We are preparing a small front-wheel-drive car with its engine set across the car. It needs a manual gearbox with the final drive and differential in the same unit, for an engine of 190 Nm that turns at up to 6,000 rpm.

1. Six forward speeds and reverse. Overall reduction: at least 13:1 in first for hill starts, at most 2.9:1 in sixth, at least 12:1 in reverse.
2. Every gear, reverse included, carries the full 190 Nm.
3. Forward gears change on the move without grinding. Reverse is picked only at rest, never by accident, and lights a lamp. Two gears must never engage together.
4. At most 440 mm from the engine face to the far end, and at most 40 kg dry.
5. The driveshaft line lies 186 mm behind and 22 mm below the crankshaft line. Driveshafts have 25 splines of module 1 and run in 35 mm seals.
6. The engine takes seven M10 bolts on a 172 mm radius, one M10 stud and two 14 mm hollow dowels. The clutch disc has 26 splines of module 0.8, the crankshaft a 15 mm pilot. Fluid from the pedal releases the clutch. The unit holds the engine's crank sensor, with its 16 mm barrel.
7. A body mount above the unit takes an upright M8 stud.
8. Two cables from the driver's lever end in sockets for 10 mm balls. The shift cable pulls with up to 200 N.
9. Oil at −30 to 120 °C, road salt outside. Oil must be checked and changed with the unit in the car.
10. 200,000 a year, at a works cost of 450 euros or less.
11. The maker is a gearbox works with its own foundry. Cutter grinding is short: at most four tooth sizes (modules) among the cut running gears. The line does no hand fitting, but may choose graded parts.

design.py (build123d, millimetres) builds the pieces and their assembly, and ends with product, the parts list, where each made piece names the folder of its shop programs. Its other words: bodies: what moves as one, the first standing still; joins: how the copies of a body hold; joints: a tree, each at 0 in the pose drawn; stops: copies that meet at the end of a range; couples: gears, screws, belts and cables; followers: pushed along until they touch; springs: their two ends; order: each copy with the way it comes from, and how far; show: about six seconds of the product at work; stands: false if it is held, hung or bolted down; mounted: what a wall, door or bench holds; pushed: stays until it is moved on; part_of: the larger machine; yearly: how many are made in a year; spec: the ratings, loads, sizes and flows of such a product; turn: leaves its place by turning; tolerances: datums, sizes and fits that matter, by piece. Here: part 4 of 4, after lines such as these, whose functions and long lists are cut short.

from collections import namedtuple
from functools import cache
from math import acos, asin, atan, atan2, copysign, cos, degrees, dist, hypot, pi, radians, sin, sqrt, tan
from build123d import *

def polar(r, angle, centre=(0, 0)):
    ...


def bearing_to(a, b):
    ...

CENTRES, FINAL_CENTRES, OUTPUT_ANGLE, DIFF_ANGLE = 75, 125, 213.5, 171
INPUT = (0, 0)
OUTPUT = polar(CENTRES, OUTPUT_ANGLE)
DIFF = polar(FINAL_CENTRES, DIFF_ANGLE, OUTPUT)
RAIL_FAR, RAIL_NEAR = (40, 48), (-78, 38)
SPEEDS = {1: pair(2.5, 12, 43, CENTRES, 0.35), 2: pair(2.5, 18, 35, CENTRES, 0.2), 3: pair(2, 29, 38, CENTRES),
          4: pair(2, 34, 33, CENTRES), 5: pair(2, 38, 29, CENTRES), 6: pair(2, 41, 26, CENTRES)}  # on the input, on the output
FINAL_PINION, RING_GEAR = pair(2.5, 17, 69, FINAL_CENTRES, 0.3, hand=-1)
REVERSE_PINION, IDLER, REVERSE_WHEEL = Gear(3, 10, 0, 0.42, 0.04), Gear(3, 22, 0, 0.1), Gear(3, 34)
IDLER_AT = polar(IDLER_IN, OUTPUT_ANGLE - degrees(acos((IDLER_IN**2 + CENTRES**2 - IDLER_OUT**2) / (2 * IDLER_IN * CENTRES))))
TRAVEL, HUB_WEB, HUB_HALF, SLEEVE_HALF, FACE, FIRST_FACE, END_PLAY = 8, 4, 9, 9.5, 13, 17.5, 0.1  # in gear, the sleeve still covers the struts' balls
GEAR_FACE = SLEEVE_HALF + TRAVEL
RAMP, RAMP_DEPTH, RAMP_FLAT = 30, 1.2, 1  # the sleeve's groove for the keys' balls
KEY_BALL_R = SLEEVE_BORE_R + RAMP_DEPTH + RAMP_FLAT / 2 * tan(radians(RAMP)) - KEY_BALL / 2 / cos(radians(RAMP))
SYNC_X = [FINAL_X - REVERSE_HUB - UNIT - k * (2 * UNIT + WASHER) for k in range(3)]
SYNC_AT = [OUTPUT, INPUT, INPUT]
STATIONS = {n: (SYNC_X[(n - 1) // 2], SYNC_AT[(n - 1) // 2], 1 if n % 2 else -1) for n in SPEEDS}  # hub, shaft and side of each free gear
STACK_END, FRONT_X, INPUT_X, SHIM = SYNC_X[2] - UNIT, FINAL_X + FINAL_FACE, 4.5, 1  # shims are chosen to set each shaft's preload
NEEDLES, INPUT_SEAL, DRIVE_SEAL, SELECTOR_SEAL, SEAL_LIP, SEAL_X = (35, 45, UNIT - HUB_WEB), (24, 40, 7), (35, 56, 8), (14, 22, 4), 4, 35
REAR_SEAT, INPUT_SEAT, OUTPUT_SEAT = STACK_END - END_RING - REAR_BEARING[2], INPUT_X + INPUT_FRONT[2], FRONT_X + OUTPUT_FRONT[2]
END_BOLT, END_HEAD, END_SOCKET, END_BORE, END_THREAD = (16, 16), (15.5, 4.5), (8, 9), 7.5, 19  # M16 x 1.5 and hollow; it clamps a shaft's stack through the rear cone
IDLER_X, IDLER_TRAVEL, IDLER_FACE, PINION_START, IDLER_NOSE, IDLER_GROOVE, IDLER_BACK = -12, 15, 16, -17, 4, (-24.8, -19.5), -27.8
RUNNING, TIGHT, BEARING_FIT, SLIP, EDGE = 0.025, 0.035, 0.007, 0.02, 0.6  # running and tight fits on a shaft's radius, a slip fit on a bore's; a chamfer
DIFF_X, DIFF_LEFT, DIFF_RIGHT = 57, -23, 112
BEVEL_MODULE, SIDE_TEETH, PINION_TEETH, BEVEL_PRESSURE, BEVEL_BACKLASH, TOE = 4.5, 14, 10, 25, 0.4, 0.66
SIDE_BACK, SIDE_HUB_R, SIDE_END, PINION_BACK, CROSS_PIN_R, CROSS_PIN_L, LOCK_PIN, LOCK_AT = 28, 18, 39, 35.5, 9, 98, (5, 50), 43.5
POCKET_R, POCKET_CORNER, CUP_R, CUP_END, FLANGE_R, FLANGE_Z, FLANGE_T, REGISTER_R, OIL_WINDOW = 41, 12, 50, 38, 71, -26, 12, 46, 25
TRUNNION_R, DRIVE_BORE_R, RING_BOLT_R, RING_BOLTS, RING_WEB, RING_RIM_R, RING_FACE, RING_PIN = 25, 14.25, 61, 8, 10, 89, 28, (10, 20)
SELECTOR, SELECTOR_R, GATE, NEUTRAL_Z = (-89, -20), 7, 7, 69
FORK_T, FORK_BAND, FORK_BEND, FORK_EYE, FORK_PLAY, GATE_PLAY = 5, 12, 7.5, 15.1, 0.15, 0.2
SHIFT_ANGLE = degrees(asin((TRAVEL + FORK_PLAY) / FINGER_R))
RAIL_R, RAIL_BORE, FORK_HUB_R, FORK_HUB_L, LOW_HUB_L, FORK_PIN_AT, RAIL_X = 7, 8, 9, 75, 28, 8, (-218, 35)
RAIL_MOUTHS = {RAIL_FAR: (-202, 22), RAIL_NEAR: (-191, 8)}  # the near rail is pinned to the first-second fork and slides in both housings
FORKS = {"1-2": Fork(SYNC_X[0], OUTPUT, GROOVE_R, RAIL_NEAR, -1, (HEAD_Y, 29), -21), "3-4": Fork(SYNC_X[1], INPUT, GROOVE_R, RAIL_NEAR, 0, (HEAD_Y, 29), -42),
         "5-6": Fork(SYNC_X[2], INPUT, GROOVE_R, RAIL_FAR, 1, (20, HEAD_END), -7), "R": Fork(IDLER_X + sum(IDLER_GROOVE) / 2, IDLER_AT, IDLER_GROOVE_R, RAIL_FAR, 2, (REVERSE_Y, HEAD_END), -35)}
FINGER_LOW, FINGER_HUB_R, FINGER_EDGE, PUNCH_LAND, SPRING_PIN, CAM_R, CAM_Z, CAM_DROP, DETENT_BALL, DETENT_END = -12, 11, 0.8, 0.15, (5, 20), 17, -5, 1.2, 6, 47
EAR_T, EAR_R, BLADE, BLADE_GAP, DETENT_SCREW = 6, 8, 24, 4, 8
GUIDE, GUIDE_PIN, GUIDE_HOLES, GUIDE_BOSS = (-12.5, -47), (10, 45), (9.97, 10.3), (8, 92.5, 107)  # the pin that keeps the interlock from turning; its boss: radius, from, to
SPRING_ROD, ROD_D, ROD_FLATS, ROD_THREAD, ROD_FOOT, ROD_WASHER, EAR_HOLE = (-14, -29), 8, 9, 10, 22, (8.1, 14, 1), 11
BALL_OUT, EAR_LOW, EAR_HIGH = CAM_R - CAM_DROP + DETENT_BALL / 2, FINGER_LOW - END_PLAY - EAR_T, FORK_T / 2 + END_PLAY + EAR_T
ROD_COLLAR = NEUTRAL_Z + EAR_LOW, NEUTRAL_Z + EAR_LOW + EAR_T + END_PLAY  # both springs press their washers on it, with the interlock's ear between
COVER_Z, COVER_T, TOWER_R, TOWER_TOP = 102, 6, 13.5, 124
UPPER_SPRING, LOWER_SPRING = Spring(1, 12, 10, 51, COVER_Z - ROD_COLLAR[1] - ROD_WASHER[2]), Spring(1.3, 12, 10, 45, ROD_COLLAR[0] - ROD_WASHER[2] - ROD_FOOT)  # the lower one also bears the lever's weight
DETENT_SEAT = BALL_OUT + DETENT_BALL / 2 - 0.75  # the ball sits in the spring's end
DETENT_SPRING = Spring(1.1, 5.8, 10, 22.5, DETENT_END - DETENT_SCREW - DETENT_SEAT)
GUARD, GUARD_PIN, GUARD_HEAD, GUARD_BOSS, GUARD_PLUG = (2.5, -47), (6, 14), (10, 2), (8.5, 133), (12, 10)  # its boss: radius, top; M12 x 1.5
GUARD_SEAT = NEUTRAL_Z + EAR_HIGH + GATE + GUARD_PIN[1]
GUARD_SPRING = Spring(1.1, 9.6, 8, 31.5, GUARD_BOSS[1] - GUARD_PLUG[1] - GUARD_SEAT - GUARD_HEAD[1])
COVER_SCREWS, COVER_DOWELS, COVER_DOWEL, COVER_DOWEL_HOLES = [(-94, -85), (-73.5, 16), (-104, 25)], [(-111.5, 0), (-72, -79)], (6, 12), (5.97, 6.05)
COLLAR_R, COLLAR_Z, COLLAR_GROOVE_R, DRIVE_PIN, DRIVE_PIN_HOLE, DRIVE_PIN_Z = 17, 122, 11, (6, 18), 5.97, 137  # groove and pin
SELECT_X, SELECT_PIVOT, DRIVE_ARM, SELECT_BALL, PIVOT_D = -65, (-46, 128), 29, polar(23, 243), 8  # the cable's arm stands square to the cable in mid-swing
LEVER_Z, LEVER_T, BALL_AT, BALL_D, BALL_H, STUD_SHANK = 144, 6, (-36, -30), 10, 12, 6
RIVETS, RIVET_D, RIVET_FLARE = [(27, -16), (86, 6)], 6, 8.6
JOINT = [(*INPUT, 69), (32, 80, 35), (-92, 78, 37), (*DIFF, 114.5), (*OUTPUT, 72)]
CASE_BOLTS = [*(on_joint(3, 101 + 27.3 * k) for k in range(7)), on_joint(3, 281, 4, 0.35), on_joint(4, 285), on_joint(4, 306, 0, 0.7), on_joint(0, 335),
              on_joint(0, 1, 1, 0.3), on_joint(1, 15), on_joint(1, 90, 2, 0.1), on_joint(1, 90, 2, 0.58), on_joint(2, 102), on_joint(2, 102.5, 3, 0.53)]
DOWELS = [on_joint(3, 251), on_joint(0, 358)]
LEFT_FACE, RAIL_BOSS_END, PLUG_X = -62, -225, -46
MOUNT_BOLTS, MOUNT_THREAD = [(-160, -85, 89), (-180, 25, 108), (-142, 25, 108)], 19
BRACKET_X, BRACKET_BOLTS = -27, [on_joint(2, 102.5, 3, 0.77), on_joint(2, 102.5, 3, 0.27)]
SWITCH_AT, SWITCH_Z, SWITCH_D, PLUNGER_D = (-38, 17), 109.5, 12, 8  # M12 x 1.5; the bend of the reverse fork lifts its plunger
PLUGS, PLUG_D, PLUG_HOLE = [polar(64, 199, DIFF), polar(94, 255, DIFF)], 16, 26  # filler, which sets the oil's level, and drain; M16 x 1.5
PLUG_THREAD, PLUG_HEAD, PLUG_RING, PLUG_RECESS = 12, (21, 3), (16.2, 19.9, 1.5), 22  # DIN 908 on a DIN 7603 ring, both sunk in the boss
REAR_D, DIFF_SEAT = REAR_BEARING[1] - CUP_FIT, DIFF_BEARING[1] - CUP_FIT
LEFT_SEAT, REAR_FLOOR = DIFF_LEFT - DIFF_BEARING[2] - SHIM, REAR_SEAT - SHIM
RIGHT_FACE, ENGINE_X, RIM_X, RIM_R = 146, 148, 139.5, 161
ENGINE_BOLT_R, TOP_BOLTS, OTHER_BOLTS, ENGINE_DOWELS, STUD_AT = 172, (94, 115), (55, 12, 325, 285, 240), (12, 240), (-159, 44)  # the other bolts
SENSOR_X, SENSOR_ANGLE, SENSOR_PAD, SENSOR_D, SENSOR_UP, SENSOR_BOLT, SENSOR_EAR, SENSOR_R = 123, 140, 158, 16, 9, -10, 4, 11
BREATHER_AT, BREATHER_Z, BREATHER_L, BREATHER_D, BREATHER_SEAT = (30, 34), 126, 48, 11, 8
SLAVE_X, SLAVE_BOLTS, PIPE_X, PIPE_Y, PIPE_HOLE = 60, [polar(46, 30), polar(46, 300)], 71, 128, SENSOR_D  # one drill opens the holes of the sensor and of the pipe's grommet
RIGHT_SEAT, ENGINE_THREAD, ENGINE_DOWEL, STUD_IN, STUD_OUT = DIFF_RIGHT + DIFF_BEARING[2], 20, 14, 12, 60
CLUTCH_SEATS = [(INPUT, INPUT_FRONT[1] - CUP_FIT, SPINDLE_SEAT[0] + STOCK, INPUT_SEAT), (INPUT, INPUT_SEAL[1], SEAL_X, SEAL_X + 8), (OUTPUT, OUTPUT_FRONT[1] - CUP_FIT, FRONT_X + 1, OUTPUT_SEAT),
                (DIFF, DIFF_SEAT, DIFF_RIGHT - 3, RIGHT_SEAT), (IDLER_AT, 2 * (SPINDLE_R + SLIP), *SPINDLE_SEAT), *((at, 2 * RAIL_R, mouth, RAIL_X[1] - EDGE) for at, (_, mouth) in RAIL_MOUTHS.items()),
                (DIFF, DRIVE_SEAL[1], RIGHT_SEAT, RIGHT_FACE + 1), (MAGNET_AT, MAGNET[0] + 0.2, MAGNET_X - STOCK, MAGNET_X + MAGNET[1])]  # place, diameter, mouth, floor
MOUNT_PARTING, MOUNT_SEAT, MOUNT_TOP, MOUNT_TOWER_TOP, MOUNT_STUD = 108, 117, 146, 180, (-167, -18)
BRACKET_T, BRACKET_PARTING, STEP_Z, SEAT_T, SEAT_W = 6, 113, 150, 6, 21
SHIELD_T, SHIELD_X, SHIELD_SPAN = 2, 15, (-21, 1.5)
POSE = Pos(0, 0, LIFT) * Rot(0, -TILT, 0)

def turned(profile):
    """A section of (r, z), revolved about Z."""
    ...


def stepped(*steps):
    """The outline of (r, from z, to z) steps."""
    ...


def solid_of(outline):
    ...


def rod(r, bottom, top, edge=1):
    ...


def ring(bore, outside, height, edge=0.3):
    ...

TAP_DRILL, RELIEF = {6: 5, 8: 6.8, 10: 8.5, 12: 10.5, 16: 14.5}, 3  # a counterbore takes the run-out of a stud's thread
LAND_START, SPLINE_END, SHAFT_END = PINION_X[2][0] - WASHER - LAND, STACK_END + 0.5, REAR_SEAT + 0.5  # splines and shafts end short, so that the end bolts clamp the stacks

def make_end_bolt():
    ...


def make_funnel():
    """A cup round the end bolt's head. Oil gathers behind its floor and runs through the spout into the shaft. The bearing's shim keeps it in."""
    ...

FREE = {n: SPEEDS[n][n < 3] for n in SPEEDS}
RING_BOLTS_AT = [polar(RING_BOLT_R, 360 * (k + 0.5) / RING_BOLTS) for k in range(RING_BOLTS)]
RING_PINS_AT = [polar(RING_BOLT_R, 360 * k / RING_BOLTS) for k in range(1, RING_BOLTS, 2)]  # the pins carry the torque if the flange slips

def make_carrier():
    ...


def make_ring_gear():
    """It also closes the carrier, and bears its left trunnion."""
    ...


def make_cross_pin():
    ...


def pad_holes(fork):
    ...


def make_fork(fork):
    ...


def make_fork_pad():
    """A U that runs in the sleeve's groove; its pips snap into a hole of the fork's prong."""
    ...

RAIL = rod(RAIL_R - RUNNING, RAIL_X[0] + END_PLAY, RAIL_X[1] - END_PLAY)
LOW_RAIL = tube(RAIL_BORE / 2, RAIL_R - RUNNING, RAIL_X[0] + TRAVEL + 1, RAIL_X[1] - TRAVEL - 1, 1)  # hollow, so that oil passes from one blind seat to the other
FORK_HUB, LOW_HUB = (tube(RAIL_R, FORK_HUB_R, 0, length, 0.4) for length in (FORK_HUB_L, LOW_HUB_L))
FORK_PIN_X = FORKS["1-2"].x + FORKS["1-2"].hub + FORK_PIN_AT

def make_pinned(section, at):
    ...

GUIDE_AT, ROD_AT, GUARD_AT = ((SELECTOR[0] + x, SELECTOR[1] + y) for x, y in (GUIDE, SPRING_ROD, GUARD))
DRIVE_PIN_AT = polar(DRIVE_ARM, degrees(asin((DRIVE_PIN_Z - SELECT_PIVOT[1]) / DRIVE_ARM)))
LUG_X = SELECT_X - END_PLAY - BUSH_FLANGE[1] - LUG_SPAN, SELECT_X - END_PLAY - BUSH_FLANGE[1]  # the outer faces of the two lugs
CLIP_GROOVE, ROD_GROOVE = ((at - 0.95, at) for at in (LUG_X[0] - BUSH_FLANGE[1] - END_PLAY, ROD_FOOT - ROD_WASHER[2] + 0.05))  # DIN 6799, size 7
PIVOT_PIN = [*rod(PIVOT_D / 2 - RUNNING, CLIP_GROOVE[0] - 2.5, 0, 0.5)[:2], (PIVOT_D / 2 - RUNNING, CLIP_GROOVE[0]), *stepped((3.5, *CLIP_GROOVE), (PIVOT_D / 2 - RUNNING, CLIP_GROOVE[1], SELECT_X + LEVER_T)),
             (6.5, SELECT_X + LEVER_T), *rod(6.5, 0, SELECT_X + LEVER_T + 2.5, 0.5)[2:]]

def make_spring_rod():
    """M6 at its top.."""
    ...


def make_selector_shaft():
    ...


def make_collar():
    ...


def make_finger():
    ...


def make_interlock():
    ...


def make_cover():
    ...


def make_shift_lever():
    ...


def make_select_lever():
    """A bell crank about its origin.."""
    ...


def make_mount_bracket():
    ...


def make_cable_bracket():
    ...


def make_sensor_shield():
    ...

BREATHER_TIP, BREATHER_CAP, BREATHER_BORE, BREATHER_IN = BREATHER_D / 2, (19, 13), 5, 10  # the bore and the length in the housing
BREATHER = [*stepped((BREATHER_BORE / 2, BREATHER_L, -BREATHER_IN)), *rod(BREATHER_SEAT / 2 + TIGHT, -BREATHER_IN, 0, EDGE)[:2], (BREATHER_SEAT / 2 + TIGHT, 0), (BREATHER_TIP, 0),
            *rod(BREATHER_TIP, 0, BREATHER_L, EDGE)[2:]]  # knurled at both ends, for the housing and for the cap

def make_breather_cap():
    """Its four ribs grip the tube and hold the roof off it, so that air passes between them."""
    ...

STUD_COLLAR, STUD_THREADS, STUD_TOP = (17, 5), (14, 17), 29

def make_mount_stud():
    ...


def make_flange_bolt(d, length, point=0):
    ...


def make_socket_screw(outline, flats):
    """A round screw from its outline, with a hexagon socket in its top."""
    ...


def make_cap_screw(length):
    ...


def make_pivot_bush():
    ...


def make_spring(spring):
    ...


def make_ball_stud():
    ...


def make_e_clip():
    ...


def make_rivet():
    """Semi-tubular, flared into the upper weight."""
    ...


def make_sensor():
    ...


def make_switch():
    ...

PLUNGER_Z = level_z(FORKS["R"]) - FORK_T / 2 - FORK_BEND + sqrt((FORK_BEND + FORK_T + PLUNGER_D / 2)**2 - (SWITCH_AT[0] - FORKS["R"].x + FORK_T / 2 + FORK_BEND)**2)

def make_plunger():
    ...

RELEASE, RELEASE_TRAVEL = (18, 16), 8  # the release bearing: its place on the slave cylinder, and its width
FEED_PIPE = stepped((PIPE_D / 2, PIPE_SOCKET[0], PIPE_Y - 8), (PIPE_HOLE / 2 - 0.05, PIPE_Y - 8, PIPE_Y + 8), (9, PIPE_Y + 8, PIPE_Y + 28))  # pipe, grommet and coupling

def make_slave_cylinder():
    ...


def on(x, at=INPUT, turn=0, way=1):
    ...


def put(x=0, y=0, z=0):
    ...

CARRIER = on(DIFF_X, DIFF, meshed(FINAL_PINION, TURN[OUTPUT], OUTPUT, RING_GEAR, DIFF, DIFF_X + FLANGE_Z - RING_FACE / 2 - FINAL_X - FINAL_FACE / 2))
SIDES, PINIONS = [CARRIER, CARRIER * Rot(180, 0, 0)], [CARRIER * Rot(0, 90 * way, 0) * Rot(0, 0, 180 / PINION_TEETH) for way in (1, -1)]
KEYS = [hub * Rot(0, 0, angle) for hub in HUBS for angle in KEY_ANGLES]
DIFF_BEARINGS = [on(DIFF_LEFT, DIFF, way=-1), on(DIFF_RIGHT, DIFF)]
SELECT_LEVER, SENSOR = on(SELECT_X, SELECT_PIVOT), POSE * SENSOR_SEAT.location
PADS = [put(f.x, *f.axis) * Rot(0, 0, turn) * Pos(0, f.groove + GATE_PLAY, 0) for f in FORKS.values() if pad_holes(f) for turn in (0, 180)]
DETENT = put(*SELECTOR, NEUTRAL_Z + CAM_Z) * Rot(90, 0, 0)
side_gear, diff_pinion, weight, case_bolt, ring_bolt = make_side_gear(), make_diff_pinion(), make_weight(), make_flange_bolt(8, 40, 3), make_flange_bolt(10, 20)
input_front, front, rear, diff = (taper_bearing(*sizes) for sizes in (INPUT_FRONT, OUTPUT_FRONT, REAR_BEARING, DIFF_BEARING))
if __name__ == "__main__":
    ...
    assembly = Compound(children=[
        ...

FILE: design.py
        *[on(REAR_SEAT, at, way=-1) * make_end_bolt() for at in (INPUT, OUTPUT)],  # End bolt
        *[on(REAR_FLOOR, at, way=-1) * make_funnel() for at in (INPUT, OUTPUT)],  # Oil funnel
        *[place * diff[0] for place in DIFF_BEARINGS],  # Carrier cone
        *[place * diff[1] for place in DIFF_BEARINGS],  # Carrier cup

        on(LEFT_SEAT, DIFF) * ring(55, 67.8, SHIM, 0.1),  # Preload shim-1
        CARRIER * make_carrier(),  # Carrier-1
        CARRIER * make_ring_gear(),  # Ring gear-1
        *[CARRIER * Pos(*at, FLANGE_Z - RING_WEB) * Rot(180, 0, 0) * ring_bolt for at in RING_BOLTS_AT],  # Ring bolt
        *[CARRIER * Pos(*at, FLANGE_Z - RING_WEB) * ring(6, *RING_PIN) for at in RING_PINS_AT],  # Ring pin
        *[place * side_gear for place in SIDES],  # Side gear
        *[place * diff_pinion for place in PINIONS],  # Planet pinion
        *[place * Pos(0, 0, SIDE_BACK) * ring(2 * SIDE_HUB_R + 0.1, 45, SHIM, 0.1) for place in SIDES],  # Side washer
        *[place * Pos(0, 0, PINION_BACK) * ring(2 * CROSS_PIN_R + 0.1, 25, SHIM, 0.1) for place in PINIONS],  # Planet washer
        CARRIER * Rot(0, 90, 0) * Rot(0, 0, 90) * make_cross_pin(),  # Cross pin-1
        CARRIER * Pos(LOCK_AT, 0, CUP_END - LOCK_PIN[1]) * ring(3, *LOCK_PIN),  # Lock pin-1
        on(0, RAIL_FAR) * solid_of(RAIL),  # Rail-1
        on(0, RAIL_NEAR) * make_pinned(LOW_RAIL, FORK_PIN_X),  # Low rail-1
        put(FORKS["1-2"].x) * make_fork(FORKS["1-2"]),  # Low fork-1
        put(FORKS["3-4"].x) * make_fork(FORKS["3-4"]),  # Middle fork-1
        put(FORKS["5-6"].x) * make_fork(FORKS["5-6"]),  # High fork-1
        put(FORKS["R"].x) * make_fork(FORKS["R"]),  # Reverse fork-1
        on(FORK_PIN_X - FORK_PIN_AT, RAIL_NEAR) * make_pinned(LOW_HUB, FORK_PIN_AT),  # Low hub-1
        put(FORK_PIN_X, *RAIL_NEAR) * Pos(0, 0, -FORK_HUB_R) * ring(3, SPRING_PIN[0], 2 * FORK_HUB_R),  # Fork pin-1
        *[on(f.x + f.hub, f.rail) * turned(FORK_HUB) for f in [*FORKS.values()][1:]],  # Fork hub
        *[place * make_fork_pad() for place in PADS],  # Fork pad
        put(*SELECTOR) * make_selector_shaft(),  # Selector shaft-1
        put(*SELECTOR, NEUTRAL_Z) * make_finger(),  # Finger-1
        *[put(*SELECTOR, z) * turn * Pos(0, 0, -SPRING_PIN[1] / 2) * ring(3, *SPRING_PIN) for z, turn in ((NEUTRAL_Z + CAM_Z, Rot(0, 90, 0)), (DRIVE_PIN_Z, Rot(90, 0, 0)))],  # Selector pin
        put(*SELECTOR, NEUTRAL_Z) * make_interlock(),  # Interlock-1
        DETENT * Pos(0, 0, BALL_OUT) * Sphere(DETENT_BALL / 2),  # Detent ball-1
        DETENT * Pos(0, 0, DETENT_SEAT) * make_spring(DETENT_SPRING),  # Detent spring-1
        DETENT * Pos(0, 0, DETENT_END) * make_socket_screw([*rod(4, -DETENT_SCREW, 0, EDGE)[:2], (4, 0)], 4),  # Detent screw-1
        put(*GUIDE_AT, GUIDE_BOSS[2] - GUIDE_PIN[1]) * solid_of(rod(GUIDE_PIN[0] / 2, 0, GUIDE_PIN[1])),  # Guide pin-1
        put(*ROD_AT) * make_spring_rod(),  # Spring rod-1
        *[put(*ROD_AT, z) * ring(*ROD_WASHER, 0.1) for z in (ROD_COLLAR[1], ROD_COLLAR[0] - ROD_WASHER[2], ROD_FOOT - ROD_WASHER[2])],  # Spring washer
        put(*ROD_AT, COVER_Z - UPPER_SPRING.fitted) * make_spring(UPPER_SPRING),  # Upper spring-1
        put(*ROD_AT, ROD_FOOT) * make_spring(LOWER_SPRING),  # Lower spring-1
        POSE * make_cover(),  # Selector cover-1
        put(*GUARD_AT, GUARD_SEAT) * solid_of([*rod(GUARD_PIN[0] / 2 - 0.02, -GUARD_PIN[1], 0)[:2], (GUARD_PIN[0] / 2 - 0.02, 0), *stepped((GUARD_HEAD[0] / 2, 0, GUARD_HEAD[1]))]),  # Guard pin-1
        put(*GUARD_AT, GUARD_SEAT + GUARD_HEAD[1]) * make_spring(GUARD_SPRING),  # Guard spring-1
        put(*GUARD_AT, GUARD_BOSS[1]) * make_socket_screw(rod(GUARD_PLUG[0] / 2, -GUARD_PLUG[1], 0, 0.8), 6),  # Guard plug-1
        *[put(*at, COVER_Z - COVER_DOWEL[1] / 2) * solid_of(rod(COVER_DOWEL[0] / 2, 0, COVER_DOWEL[1], EDGE)) for at in COVER_DOWELS],  # Cover dowel
        *[place * make_pivot_bush() for place in (on(LUG_X[1], SELECT_PIVOT), on(LUG_X[0], SELECT_PIVOT, way=-1))],  # Pivot bush

        *[put(*at, COVER_Z + COVER_T) * make_cap_screw(16) for at in COVER_SCREWS],  # Cover screw
        put(*SELECTOR, TOWER_TOP - SELECTOR_SEAL[2]) * ring(*SELECTOR_SEAL),  # Selector seal-1
        put(*SELECTOR) * make_collar(),  # Collar-1
        put(*SELECTOR, LEVER_Z) * make_shift_lever(),  # Shift lever-1
        *[put(*SELECTOR, LEVER_Z + k * LEVER_T) * weight for k in (1, 2)],  # Weight
        *[put(*SELECTOR, LEVER_Z) * Pos(at) * make_rivet() for at in RIVETS],  # Rivet
        *[place * Pos(0, 0, LEVER_T) * make_ball_stud() for place in (put(*SELECTOR, LEVER_Z) * Pos(BALL_AT), SELECT_LEVER * Pos(SELECT_BALL))],  # Ball stud
        SELECT_LEVER * make_select_lever(),  # Select lever-1
        SELECT_LEVER * Pos(*DRIVE_PIN_AT, LEVER_T - DRIVE_PIN[1]) * solid_of(rod(DRIVE_PIN[0] / 2, 0, DRIVE_PIN[1], EDGE)),  # Drive pin-1
        on(0, SELECT_PIVOT) * solid_of(PIVOT_PIN),  # Pivot pin-1
        *[place * make_e_clip() for place in (on(CLIP_GROOVE[0] + 0.03, SELECT_PIVOT, 90), put(*ROD_AT, ROD_GROOVE[0]) * Rot(0, 0, 180))],  # Clip
        put(*SWITCH_AT, SWITCH_Z) * make_switch(),  # Reverse switch-1
        put(*SWITCH_AT, PLUNGER_Z) * make_plunger(),  # Switch plunger-1
        POSE * make_mount_bracket(),  # Mount bracket-1
        put(*MOUNT_STUD, MOUNT_TOWER_TOP) * make_mount_stud(),  # Mount stud-1
        put(*MOUNT_BOLTS[0][:2], MOUNT_SEAT) * make_flange_bolt(10, 45),  # Long mount bolt-1
        *[put(x, y, MOUNT_SEAT - 1) * make_flange_bolt(10, 25) for x, y, _ in MOUNT_BOLTS[1:]],  # Mount bolt
        POSE * make_cable_bracket(),  # Cable bracket-1
        *[on(BRACKET_X - BRACKET_T, at, way=-1) * make_flange_bolt(8, 20) for at in BRACKET_BOLTS],  # Bracket bolt
        SENSOR * make_sensor(),  # Crank sensor-1
        SENSOR * make_sensor_shield(),  # Sensor shield-1
        SENSOR * Pos(0, SENSOR_BOLT, SENSOR_EAR + SHIELD_T) * make_flange_bolt(6, 16),  # Sensor bolt-1
        put(*BREATHER_AT, BREATHER_Z) * turned(BREATHER),  # Breather-1
        put(*BREATHER_AT, BREATHER_Z + BREATHER_L + 4 - BREATHER_CAP[1]) * make_breather_cap(),  # Breather cap-1
        on(ENGINE_X, STUD_AT) * solid_of(rod(5, -STUD_IN, STUD_OUT)),  # Engine stud-1
        on(SLAVE_X) * make_slave_cylinder(),  # Slave cylinder-1
        on(SLAVE_X + RELEASE[0]) * ring(31.1, 56, RELEASE[1], 1),  # Release bearing-1
        *[on(SLAVE_X + 6, at) * make_cap_screw(16) for at in SLAVE_BOLTS],  # Slave screw
        put(PIPE_X) * Rot(-90, 0, 0) * solid_of(FEED_PIPE),  # Feed pipe-1
    ])


# ---- The product
def point(*p):
    return [round(v, 4) for v in (POSE * Pos(*p)).position]


def way_of(place, along=(0, 0, 1)):
    return [round(v, 6) for v in (place * Pos(along)).position - place.position]


ENGINEWARD, ENDWARD, UP, DOWN, NEAR, FAR = (way_of(POSE, v) for v in ((1, 0, 0), (-1, 0, 0), (0, 0, 1), (0, 0, -1), (0, -1, 0), (0, 1, 0)))


def copies(name, *numbers):
    return [f"{name}-{n}" for n in numbers or [1]]


def each(names):
    return [f"{name}-1" for name in names.split(", ")]


def made(material, finish, names, **more):
    return {name: {"folder": name.lower().replace(" ", "_"), "material": material, "finish": finish, **more} for name in names.split(", ")}


def bought(what, names, finish="steel", material="steel", **more):
    return {name: {"bought": what, "finish": finish, "material": material, **more} for name in names.split(", ")}


def thread(d, pitch, start, end, male=True):
    return {"male": male, "d": d, "pitch": pitch, "from": start if isinstance(start, list) else [0, 0, start], "to": end if isinstance(end, list) else [0, 0, end]}


def flange_bolt(name, d, length, finish="#66635c steel", extra=""):
    return bought(f"flange bolt ISO 4162 M{d}x{length} 10.9{extra}", name, finish, threads=[thread(d, PITCH[d], 0, -length)])


def hinge(name, at, carrier="frame", axis=ENGINEWARD, **more):
    return {"name": name, "type": "hinge", "on": carrier, "moves": name, "at": at, "axis": axis, **more}


def slide(name, at, span, carrier="frame", axis=ENGINEWARD, **more):
    return {"name": name, "type": "slide", "on": carrier, "moves": name, "at": at, "axis": axis, "range": list(span), **more}


def step(names, way=ENDWARD, travel=300):
    return {"put": each(names) if isinstance(names, str) else names, "from": way, "travel": travel}


def group(name, *steps):
    return {"group": name, "steps": list(steps)}


def first(names):
    return {"put": each(names) if isinstance(names, str) else names}


def synchro_steps(k):
    """One hub with its struts and sleeve between two gears, from the engine's side backward."""
    struts = [step([f"Strut-{n}", f"Strut ball-{n}"], way_of(KEYS[n - 1], (1, 0, 0)), 20) for n in range(3 * k - 2, 3 * k + 1)]
    needles = lambda n: step([f"Needle race-{n}", f"Needle cage-{n}"])
    a, b, pressed = 2 * k - 1, 2 * k, {f"Strut ball-{n}": way_of(KEYS[n - 1], (-RAMP_DEPTH, 0, 0)) for n in range(3 * k - 2, 3 * k + 1)}
    return [needles(a), step([f"@gear {a}"]), step(copies("Blocking ring", a)), step(copies("Synchro hub", k)), *struts, {**step(copies("Sleeve", k)), "aside": pressed},
            step(copies("Blocking ring", b)), needles(b), step([f"@gear {b}"])]


PITCH, LOCKED = {6: 1, 8: 1.25, 10: 1.5}, " with thread-locking patch"
FREE_NAMES = dict(zip(SPEEDS, ("First wheel", "Second wheel", "Third pinion", "Fourth pinion", "Fifth pinion", "Sixth pinion")))
MATE_NAMES = dict(zip(SPEEDS, ("Input shaft", "Input shaft", "Third wheel", "Fourth wheel", "Fifth wheel", "Sixth wheel")))
FORK_NAMES = dict(zip(FORKS, ("Low fork", "Middle fork", "High fork", "Reverse fork")))
FORK_HUBS = dict(zip(FORKS, ("Low hub-1", *copies("Fork hub", 1, 2, 3))))
FORK_PADS = {gate: copies("Fork pad", 2 * k + 1, 2 * k + 2) if pad_holes(f) else [] for k, (gate, f) in enumerate(FORKS.items())}
SHAFTS, CASE_STEEL, CASTING = {INPUT: "input", OUTPUT: "output"}, "case-hardening steel 16MnCr5", "#848179 aluminium"
RATIO = {n: wheel.teeth / pinion.teeth for n, (pinion, wheel) in SPEEDS.items()}
FIRST_RUN = 360 / (1 - RATIO[4] / RATIO[1])
SELECT_SWING = [degrees(asin((DRIVE_PIN_AT[1] + lift) / hypot(*DRIVE_PIN_AT)) - atan2(*DRIVE_PIN_AT[::-1])) for lift in (-GATE - END_PLAY, 2 * GATE + END_PLAY)]
STRUTS = range(1, len(KEYS) + 1)
CASE_SEATS = [*((at, REAR_D, REAR_SEAT + 4) for at in (INPUT, OUTPUT)), (DIFF, DIFF_SEAT, LEFT_SEAT + 4), (DIFF, DRIVE_SEAL[1], LEFT_FACE + 5), *((at, 2 * RAIL_R, RAIL_X[0] + 4) for at in RAIL_MOUTHS)]
RING_SCREWS, RING_PINS = (copies(name, *range(1, len(places) + 1)) for name, places in (("Ring bolt", RING_BOLTS_AT), ("Ring pin", RING_PINS_AT)))


def synchro_copies(*hubs):
    sides = [n for k in hubs for n in (2 * k - 1, 2 * k)]
    return copies("Synchro hub", *hubs) + copies("Blocking ring", *sides) + copies("Needle race", *sides) + copies("Strut", *(3 * k - j for k in hubs for j in range(3)))


product = {
    "name": "Six-speed manual transaxle", "yearly": 200000, "stands": False, "mounted": ["Clutch housing-1"], "part_of": "car",
    "pieces": {
        **made("aluminium A380", CASTING, "Clutch housing, Gear case, Cable bracket"),
        **made("aluminium A380", CASTING, "Selector cover", threads=[thread(6, 1, [*ROD_AT, COVER_Z + RELIEF], [*ROD_AT, COVER_Z + ROD_THREAD + 2], False)]),
        **made("aluminium A380", "#a2a2a0 aluminium", "Mount bracket", threads=[thread(10, 1.5, [*MOUNT_STUD, MOUNT_TOWER_TOP - RELIEF], [*MOUNT_STUD, MOUNT_TOWER_TOP - 17], False)]),
        **made(CASE_STEEL, "steel", ", ".join({**dict.fromkeys(FREE_NAMES.values()), **dict.fromkeys(MATE_NAMES.values())})),
        **made(CASE_STEEL, "steel", "Reverse wheel, Idler, Idler spindle, Sleeve, Dog ring, Ring gear, Side gear, Planet pinion, Cross pin, Selector shaft"),
        **made(CASE_STEEL, "steel", "Input shaft, Output shaft", threads=[thread(END_BOLT[0], 1.5, SHAFT_END, SHAFT_END + END_THREAD, False)]),
        **made("bolt steel 23MnB4", "steel", "End bolt", threads=[thread(END_BOLT[0], 1.5, -END_BOLT[1], -2)]), **made("PA6-GF30", "black plastic", "Fork pad, Oil funnel"),  # the bolts with thread lock
        **made("sintered steel", "steel", "Synchro hub, End ring, Finger"), **made("brass CW617N", "brass", "Blocking ring"), **made("spring steel", "steel", "Thrust washer, Upper spring, Lower spring, Detent spring, Guard spring"),
        **made("ductile iron", "cast iron", "Carrier"), **made("cast steel", "steel", "Interlock"),
        **made("steel C45", "steel", "Rail, Low rail, Low fork, Middle fork, High fork, Reverse fork, Low hub, Fork hub"), **made("mild steel S235", "steel", "Spacer"),
        **made("structural steel S355", "#5f5c57 steel", "Shift lever"), **made("mild steel S235", "#5f5c57 steel", "Weight, Select lever"),
        **made("mild steel S235", "blackened steel", "Collar"), **made("steel DC01", "#6b655e steel", "Sensor shield"),
        **made("cold-heading steel C10C", "#5f5c57 steel", "Pivot pin"), **made("bolt steel 23MnB4", "#77746a steel", "Mount stud", threads=[thread(10, 1.5, -2, -STUD_THREADS[0])]),  # the stud with thread lock
        **made("cold-heading steel C10C", "steel", "Spring rod", threads=[thread(6, 1, COVER_Z + 1.5, COVER_Z + ROD_THREAD)]),  # with thread lock
        **made("free-cutting steel 11SMnPb30", "blackened steel", "Breather"), **made("PA6", "black plastic", "Breather cap"), **made("HDPE", "#eee8d2 plastic", "White cap"), **made("HDPE", "#c8281e plastic", "Red cap"),
        "Dowel": {"bought": "ISO2338 8x20"}, "Drive pin": {"bought": "ISO2338 6x18"}, "Magnet": {"bought": "MAGNET 20x3"}, "Detent ball": {"bought": "BALL 6"}, "Clip": {"bought": "DIN6799 7"},
        "Detent screw": {"bought": "ISO4026 M8x8"}, "Cover screw": {"bought": "ISO4762 M6x16", "finish": "zinc flake steel"}, "Slave screw": {"bought": "ISO4762 M6x16"},  # with a thread lock that also seals
        "Cover dowel": {"bought": "ISO2338 6x12", "finish": "stainless steel"}, **bought("clevis pin ISO 2341 A 6x14", "Guard pin"), **bought("PTFE-lined flanged bush ISO 3547 8x10x7.5", "Pivot bush"),
        **flange_bolt("Spindle bolt", 10, 25, extra=LOCKED), **bought("taper roller bearing 30205", "Input cone, Input cup"), **bought("spring pin ISO 8752 5x18", "Fork pin"),
        **flange_bolt("Case bolt", 8, 40, extra=" with cone point"), **flange_bolt("Sensor bolt", 6, 16, "zinc steel", LOCKED), **flange_bolt("Bracket bolt", 8, 20, extra=LOCKED),
        **flange_bolt("Ring bolt", 10, 20, extra=LOCKED), **flange_bolt("Mount bolt", 10, 25, extra=LOCKED), **flange_bolt("Long mount bolt", 10, 45, extra=LOCKED),
        **bought("taper roller bearing 30206", "Front cone, Front cup"), **bought("taper roller bearing 32005", "Rear cone, Rear cup"), **bought("taper roller bearing 32008", "Carrier cone, Carrier cup"),
        **bought("two needle cages K40x45x13 with inner ring 35x40x26.5 with oil hole", "Needle race, Needle cage"), **bought("synchroniser detent strut with sprung ball", "Strut, Strut ball"),
        **bought("shim DIN 988 55x68x1", "Preload shim"), **bought("shim DIN 988 36x45x1", "Side washer"), **bought("shim DIN 988 18x25x1", "Planet washer"),
        **bought("selective shim 40x47x1 for the input bearing", "Input shim"), **bought("selective shim 40x47x1 for the output bearing", "Output shim"), **bought("shim DIN 988 8x14x1", "Spring washer"),
        **bought("spring pin ISO 8752 5x50", "Lock pin"), **bought("spring pin ISO 8752 5x20", "Selector pin"), **bought("spring pin ISO 8752 10x20", "Ring pin"),
        **bought("radial shaft seal 24x40x7 FKM", "Input seal", "black rubber", "rubber FKM"), **bought("radial shaft seal 35x56x8 NBR with dust lip", "Drive seal", "black rubber", "rubber NBR"),
        **bought("radial shaft seal 14x22x4 NBR", "Selector seal", "black rubber", "rubber NBR"),
        **bought("collared screw plug DIN 908 M16x1.5", "Oil plug", "zinc steel", threads=[thread(PLUG_D, 1.5, 0, -PLUG_THREAD)]),
        **bought("sealing ring DIN 7603 A 16x20x1.5, soft aluminium", "Sealing ring", "aluminium", "aluminium"),
        **bought("screw plug DIN 906 M12x1.5", "Guard plug", threads=[thread(GUARD_PLUG[0], 1.5, 0, -GUARD_PLUG[1])]),
        **bought("hardened dowel pin ISO 8734 10x45", "Guide pin"), **bought("drawn-cup needle bearing HK2526", "Idler needles"),
        **bought("stud DIN 939 M10x60", "Engine stud", "blackened steel", threads=[thread(10, 1.5, 0, -STUD_IN), thread(10, 1.5, STUD_OUT - 26, STUD_OUT)], hosted=True),
        **bought("ball stud, ball 10, weld shank 6x6, class 8.8", "Ball stud", "#55524d steel"), **bought("countersunk semi-tubular rivet 6x20", "Rivet", "#4a4744 steel", set=True),
        **bought("reversing-light switch M12x1.5, 12 V 5 A", "Reverse switch", "#35c4a5 plastic", threads=[thread(SWITCH_D, 1.5, 0, -11)], grams=30),  # with sealant
        **bought("reversing-light switch M12x1.5, 12 V 5 A", "Switch plunger"), **bought("crankshaft position sensor", "Crank sensor", "black plastic", "PA6-GF30", grams=35),
        **bought("concentric clutch slave cylinder", "Slave cylinder", "black plastic", "PA6-GF30"), **bought("concentric clutch slave cylinder", "Release bearing"),
        **bought("clutch feed pipe with grommet and bleeder coupling", "Feed pipe", "black plastic", "PA6-GF30")},
    "bodies": {
        "frame": ["Clutch housing-1"],
        "input": [*each("Input shaft, End ring, Input cone, Rear cone, End bolt"), *copies("Thrust washer", 1, 2), *synchro_copies(2, 3)],
        "output": [*each("Output shaft, Reverse wheel, Third wheel, Fourth wheel, Fifth wheel, Sixth wheel, Front cone"), "End ring-2", "Rear cone-2", "End bolt-2",
                   *copies("Thrust washer", 3, 4), *copies("Spacer", 1, 2), *synchro_copies(1)],
        "differential": [*each("Carrier, Ring gear, Cross pin, Lock pin"), *RING_SCREWS, *RING_PINS, *(c for name in ("Carrier cone", "Side washer", "Planet washer") for c in copies(name, 1, 2))],
        **{f"gear {n}": [f"{name}-1", f"Dog ring-{n}", f"Needle cage-{n}"] for n, name in FREE_NAMES.items()},
        **{f"sleeve {k}": copies("Sleeve", k) for k in (1, 2, 3)}, **{f"strut ball {n}": copies("Strut ball", n) for n in STRUTS},
        **{f"side {k}": copies("Side gear", k) for k in (1, 2)}, **{f"planet {k}": copies("Planet pinion", k) for k in (1, 2)},
        **{f"fork {gate}": [f"{name}-1", FORK_HUBS[gate], *FORK_PADS[gate], *each("Low rail, Fork pin") * (gate == "1-2")] for gate, name in FORK_NAMES.items()},
        "idler": each("Idler, Idler needles"), "guard": each("Guard pin, Guard spring"), "select": each("Interlock, Detent screw"), "detent": ["Detent ball-1"], "plunger": ["Switch plunger-1"], "release": ["Release bearing-1"],
        "upper washer": ["Spring washer-1", "Upper spring-1"], "lower washer": ["Spring washer-2", "Lower spring-1"],
        "shift": [*each("Selector shaft, Finger, Collar, Shift lever, Ball stud"), *copies("Selector pin", 1, 2), *copies("Weight", 1, 2), *copies("Rivet", 1, 2)],
        "bell crank": [*each("Select lever, Drive pin, Pivot pin, Clip"), "Ball stud-2"]},

    "joins": [
        *([f"Dowel-{k}", "Clutch housing-1", "press"] for k in (1, 2)), *([copy, "Clutch housing-1", "press"] for copy in (*each("Input seal, Breather, Input cup, Front cup"), "Drive seal-2", "Carrier cup-2")),
        *([copy, "Gear case-1", "press"] for copy in (*each("Drive seal, Carrier cup"), *(c for name in ("Rear cup", "Oil funnel", "Cover dowel") for c in copies(name, 1, 2)))),
        *([*each(pair), "press"] for pair in ("White cap, Drive seal", "Breather cap, Breather", "Selector seal, Selector cover", "Front cone, Output shaft", "Rear cone, Input shaft", "Carrier cone, Ring gear",
                                              "Lock pin, Carrier", "Drive pin, Select lever", "Guide pin, Selector cover", "Idler needles, Idler", "Input cone, Input shaft", "Fork pin, Low hub", "Fork pin, Low rail")),
        ["Rear cone-2", "Output shaft-1", "press"], *([f"Pivot bush-{k}", "Selector cover-1", "press"] for k in (1, 2)), *([pad, f"{name}-1", "snap"] for gate, name in FORK_NAMES.items() for pad in FORK_PADS[gate]),
        *([pin, copy, "press"] for pin in RING_PINS for copy in each("Ring gear, Carrier")),
        ["Feed pipe-1", "Slave cylinder-1", "press"],  # plugged in over an O-ring and held by the cylinder's wire clip
        *([f"Selector pin-{k}", copy, "press"] for k, hub in enumerate(each("Finger, Collar"), 1) for copy in (hub, "Selector shaft-1")),
        ["Magnet-1", "Clutch housing-1", "glue"], ["Red cap-1", "Drive seal-2", "press"], ["Carrier cone-2", "Carrier-1", "press"],
        *([f"Dog ring-{n}", f"{name}-1", "weld"] for n, name in FREE_NAMES.items()),  # by laser
        *([FORK_HUBS[gate], f"{name}-1", "weld"] for gate, name in FORK_NAMES.items()),  # preheated, then hardened as one and ground
        *([*each(pair), "weld"] for pair in ("Collar, Shift lever", "Pivot pin, Select lever")),  # MIG
        ["Ball stud-1", "Shift lever-1", "weld"], ["Ball stud-2", "Select lever-1", "weld"], *([f"Rivet-{k}", "Weight-2", "stake"] for k in (1, 2))],
    "joints": [
        hinge("input", point(0, *INPUT)), hinge("output", point(0, *OUTPUT)), hinge("differential", point(DIFF_X, *DIFF)),
        *(hinge(f"gear {n}", point(x + way * GEAR_FACE, *at)) for n, (x, at, way) in STATIONS.items()),
        *(hinge(f"side {k}", point(DIFF_X, *DIFF), "differential", way_of(place)) for k, place in enumerate(SIDES, 1)),
        *(hinge(f"planet {k}", point(DIFF_X, *DIFF), "differential", way_of(place)) for k, place in enumerate(PINIONS, 1)),
        slide("select", point(*SELECTOR, NEUTRAL_Z), (-GATE, 2 * GATE), axis=UP),
        hinge("shift", point(*SELECTOR, NEUTRAL_Z), "select", UP, range=[-SHIFT_ANGLE, SHIFT_ANGLE], holds_by=["Detent ball-1", "Finger-1"]),
        slide("detent", point(SELECTOR[0], SELECTOR[1] - BALL_OUT, NEUTRAL_Z + CAM_Z), (0, CAM_DROP), "select", NEAR),
        hinge("bell crank", point(SELECT_X, *SELECT_PIVOT), range=SELECT_SWING, holds_by="hand"),
        *(slide(f"fork {gate}", point(f.x, *f.rail), (0, IDLER_TRAVEL + FORK_PLAY) if gate == "R" else (-TRAVEL - FORK_PLAY, TRAVEL + FORK_PLAY)) for gate, f in FORKS.items()),
        *(slide(f"sleeve {k}", point(x, *at), (-TRAVEL, TRAVEL), SHAFTS[at]) for k, (x, at) in enumerate(zip(SYNC_X, SYNC_AT), 1)),
        *(slide(f"strut ball {n}", list((place * Pos(KEY_BALL_R, 0, 0)).position), (-1.2, 0), SHAFTS[SYNC_AT[(n - 1) // 3]], way_of(place, (1, 0, 0))) for n, place in zip(STRUTS, KEYS)),
        {"name": "idler", "type": "turn-slide", "on": "frame", "moves": "idler", "at": point(IDLER_X, *IDLER_AT), "axis": ENGINEWARD, "range": [0, IDLER_TRAVEL]},
        slide("guard", point(*GUARD_AT, GUARD_SEAT), (0, GATE), axis=UP),
        slide("upper washer", point(*ROD_AT, ROD_COLLAR[1]), (0, 2 * GATE), axis=UP), slide("lower washer", point(*ROD_AT, ROD_COLLAR[0]), (0, GATE), axis=DOWN),
        slide("plunger", point(*SWITCH_AT, PLUNGER_Z), (0, 2), axis=UP), slide("release", point(SLAVE_X, *INPUT), (0, RELEASE_TRAVEL), holds_by="load")],
    "stops": [{"joint": "select", "at": -GATE, "between": each("Collar, Selector cover")}, {"joint": "select", "at": 2 * GATE, "between": each("Interlock, Selector cover")},
              *({"joint": "shift", "at": way * SHIFT_ANGLE, "between": each("Finger, Interlock")} for way in (1, -1)), {"joint": "guard", "at": 0, "between": each("Guard pin, Selector cover")},
              {"joint": "idler.slide", "at": 0, "between": each("Idler, Idler spindle")},
              *({"joint": f"{side} washer", "at": 0, "between": [f"Spring washer-{k}", "Spring rod-1"]} for k, side in enumerate(("upper", "lower"), 1))],
    "couples": [
        *({"follows": f"gear {n}", "drive": "input" if n < 3 else "output", "ratio": -SPEEDS[n][n > 2].teeth / FREE[n].teeth, "between": [f"{FREE_NAMES[n]}-1", f"{MATE_NAMES[n]}-1"]} for n in SPEEDS),
        {"follows": "idler.turn", "drive": "input", "ratio": -REVERSE_PINION.teeth / IDLER.teeth, "between": each("Idler, Input shaft")},
        {"follows": "differential", "drive": "output", "ratio": -FINAL_PINION.teeth / RING_GEAR.teeth, "between": each("Ring gear, Output shaft")},
        *({"follows": f"planet {k}", "drive": "side 1", "ratio": -SIDE_TEETH / PINION_TEETH, "between": [f"Planet pinion-{k}", "Side gear-1"]} for k in (1, 2)),
        {"follows": "side 2", "drive": "planet 1", "ratio": -PINION_TEETH / SIDE_TEETH, "between": ["Side gear-2", "Planet pinion-1"]}],
    "followers": [
        {"joint": "select", "between": each("Collar, Drive pin"), "pushed": True},  # let go, the sprung washers bring it back to the third-fourth gate
        {"joint": "detent", "between": each("Detent ball, Finger"), "toward": -1}, {"joint": "guard", "between": each("Guard pin, Interlock"), "toward": -1},
        *({"joint": f"fork {gate}", "between": [f"{name}-1", "Finger-1"], "pushed": True} for gate, name in FORK_NAMES.items()),
        *({"joint": f"sleeve {k}", "between": [f"Sleeve-{k}", f"Fork pad-{2 * k}"], "pushed": True} for k in (1, 2, 3)),
        {"joint": "idler.slide", "between": each("Idler, Reverse fork"), "pushed": True}, {"joint": "plunger", "between": each("Switch plunger, Reverse fork"), "toward": -1},
        *({"joint": f"{side} washer", "between": [f"Spring washer-{k}", "Interlock-1"], "toward": -1} for k, side in enumerate(("upper", "lower"), 1)),
        *({"joint": f"strut ball {n}", "between": [f"Strut ball-{n}", f"Sleeve-{(n + 2) // 3}"], "toward": 1} for n in STRUTS)],
    "springs": [
        {"copy": "Upper spring-1", "from": ["upper washer", point(*ROD_AT, COVER_Z - UPPER_SPRING.fitted)], "to": ["frame", point(*ROD_AT, COVER_Z)]},
        {"copy": "Lower spring-1", "from": ["frame", point(*ROD_AT, ROD_FOOT)], "to": ["lower washer", point(*ROD_AT, ROD_FOOT + LOWER_SPRING.fitted)]},
        {"copy": "Guard spring-1", "from": ["guard", point(*GUARD_AT, GUARD_SEAT + GUARD_HEAD[1])], "to": ["frame", point(*GUARD_AT, GUARD_BOSS[1] - GUARD_PLUG[1])]},
        {"copy": "Detent spring-1", "from": ["detent", list((DETENT * Pos(0, 0, DETENT_SEAT)).position)], "to": ["select", list((DETENT * Pos(0, 0, DETENT_END - DETENT_SCREW)).position)]}],
    "order": [
        # Taper bearings come apart: the cones are pressed on their shafts, and the cups into the bare housings, which an anvil backs
        *(group(f"gear {n}", first(name), step(copies("Dog ring", n), ENDWARD if n % 2 else ENGINEWARD, 30)) for n, name in FREE_NAMES.items()),
        *(group(f"fork {gate}", first(name), step([FORK_HUBS[gate]], travel=100), *(step([pad], way, 15) for pad, way in zip(FORK_PADS[gate], (NEAR, FAR)))) for gate, name in FORK_NAMES.items()),
        group("input", first("Input shaft"), step("Thrust washer"), *synchro_steps(2), step(["Thrust washer-2"]), *synchro_steps(3), step("End ring"),
              step("Rear cone"), step("End bolt", travel=30), step("Input cone", ENGINEWARD, 140)),
        group("output", first("Output shaft"), step("Reverse wheel"), *synchro_steps(1), step(["Thrust washer-3"]), *(step([copy]) for copy in (
            "Third wheel-1", "Spacer-1", "Fourth wheel-1", "Thrust washer-4", "Fifth wheel-1", "Spacer-2", "Sixth wheel-1", "End ring-2")),
              step(["Rear cone-2"]), step(["End bolt-2"], travel=30), step("Front cone", ENGINEWARD, 30)),
        group("differential", first("Carrier"), step("Side washer", travel=110), step("Side gear", travel=110),
              *(step(copies(name, k), travel=110) for k in (1, 2) for name in ("Planet pinion", "Planet washer")), step("Cross pin", way_of(PINIONS[0]), 110), step("Lock pin", ENGINEWARD, 60),
              step(["Side gear-2"], travel=60), step(["Side washer-2"], travel=60), step("Ring gear", travel=60), step(RING_PINS, travel=40), step(RING_SCREWS, travel=40),
              step("Carrier cone", travel=30), step(["Carrier cone-2"], ENGINEWARD, 30)),
        group("idler", first("Idler"), step("Idler needles", ENGINEWARD, 30), step("Idler spindle", travel=100)),
        group("gear set", first(["@input"]), step(["@output"], way_of(POSE, (0, *polar(1, OUTPUT_ANGLE))), 80), step(["@differential"], way_of(POSE, (0, *polar(1, DIFF_ANGLE))), 80),
              step(["@idler"], way_of(POSE, (0, *polar(1, bearing_to(INPUT, IDLER_AT)))), 80), {**step(["@fork 1-2"], way_of(POSE, (0, *polar(1, OUTPUT_ANGLE - 90))), 170), "turn": {"at": point(0, *OUTPUT), "axis": ENGINEWARD, "angle": OUTPUT_ANGLE - 180}},
              *(step([f"@fork {gate}"], UP, 170) for gate in ("3-4", "5-6", "R")), step("Rail, Low rail"), step("Fork pin", UP, 30)),
        group("case", first("Gear case"), step(copies("Oil funnel", 1, 2), ENGINEWARD, 260), step("Preload shim, Input shim, Output shim", ENGINEWARD, 260),
              step([*copies("Rear cup", 1, 2), "Carrier cup-1"], ENGINEWARD, 260), step(copies("Cover dowel", 1, 2), UP, 20)),
        group("lever", first("Shift lever"), step("Collar", DOWN, 30), step("Selector shaft", DOWN, 110), step(["Selector pin-2"], NEAR, 40),
              step("Ball stud", UP, 30), step("Weight", UP, 30), step(["Weight-2"], UP, 30), step(copies("Rivet", 1, 2), DOWN, 30)),
        group("bell crank", first("Select lever"), step("Pivot pin", ENGINEWARD, 50), step("Drive pin", travel=30), step(["Ball stud-2"], ENGINEWARD, 30)),
        group("interlock", first("Interlock"), step("Finger", ENDWARD, 50), step("Detent ball", NEAR, 40), step("Detent spring", NEAR, 40), step("Detent screw", NEAR, 20)),
        group("rod", first("Spring rod"), step("Spring washer", UP, 70), step("Upper spring", UP, 70)),
        group("selector", first("Selector cover"), step("Pivot bush", ENGINEWARD, 15), step(["Pivot bush-2"], travel=10), step("Guide pin", DOWN, 30),
              *(step(name, UP, 55) for name in ("Guard pin", "Guard spring", "Guard plug")), step(["@rod"], DOWN, 30), step("Selector seal", UP, 20), step(["@lever"], UP, 110), step(["@interlock"], DOWN, 90),
              step("Selector pin", travel=40), *(step([copy], DOWN, 50) for copy in ("Spring washer-2", "Lower spring-1", "Spring washer-3")), step(["Clip-2"], NEAR, 15),
              step(["@bell crank"], ENGINEWARD, 45), step("Clip", NEAR, 15)),
        first("Clutch housing"), step([*each("Input seal, Magnet"), *copies("Dowel", 1, 2)], travel=80), step([*each("Input cup, Front cup"), "Carrier cup-2"], travel=140),
        step(["@gear set"], travel=200), step("Spindle bolt", ENGINEWARD, 110), step(["@case"]),
        step(copies("Case bolt", *range(1, len(CASE_BOLTS) + 1)), travel=50), step(copies("Sealing ring", 1, 2), travel=30), step([*copies("Oil plug", 1, 2), "Drive seal-1"], travel=30), step(["Drive seal-2"], ENGINEWARD, 30),
        step("Cable bracket", travel=200), step(copies("Bracket bolt", 1, 2), travel=25), step("Reverse switch, Switch plunger", UP, 25),
        step("Mount bracket", UP, 60), step([*each("Long mount bolt, Mount stud"), *copies("Mount bolt", 1, 2)], UP, 50), step(["@selector"], UP, 110), step(copies("Cover screw", 1, 2, 3), UP, 20),
        *(step(name, way_of(SENSOR), 30) for name in ("Crank sensor", "Sensor shield", "Sensor bolt")), step("Breather", UP, 20), step("Breather cap", UP, 20),
        step("Slave cylinder, Release bearing", ENGINEWARD, 110), step([*copies("Slave screw", 1, 2), *each("Engine stud, Red cap")], ENGINEWARD, 100),
        step("Feed pipe", FAR, 110), step("White cap", travel=20)],
    "show": [{"move": {"bell crank": SELECT_SWING[0]}, "seconds": 0.5}, {"move": {"shift": -SHIFT_ANGLE}, "seconds": 0.6},
             {"move": {"input": FIRST_RUN, "output": -FIRST_RUN / RATIO[1]}, "seconds": 1.5, "steady": True},
             {"move": {"shift": 0}, "seconds": 0.5}, {"move": {"bell crank": 0}, "seconds": 0.4}, {"move": {"shift": SHIFT_ANGLE}, "seconds": 0.6},
             {"move": {"input": FIRST_RUN + 720, "output": -FIRST_RUN / RATIO[1] - 720 / RATIO[4]}, "seconds": 1.9, "steady": True}],
    "tolerances": {  # each housing's dowel holes and seats are bored in one clamping
        name: {"general": "ISO 2768-mK", "datums": [[0, *polar(JOINT[0][2], 330)], *([3 * way, *at] for at in DOWELS)],
               "features": [*({"at": [3 * way, *at], "size": "H7", "position": 0.05} for at in DOWELS),
                            *({"at": [x, *at], "d": round(d, 2), "size": "H7", "position": 0.05, "ra": 1.6} for at, d, x in seats)]}
        for name, way, seats in (("Clutch housing", 1, [(at, d, floor - 4) for at, d, _, floor in CLUTCH_SEATS[:-1]]), ("Gear case", -1, CASE_SEATS))},
    "spec": {"loads": [{"joint": "input", "newton_metres": 190}], "celsius": [-30, 120], "rpm": 6000},
}
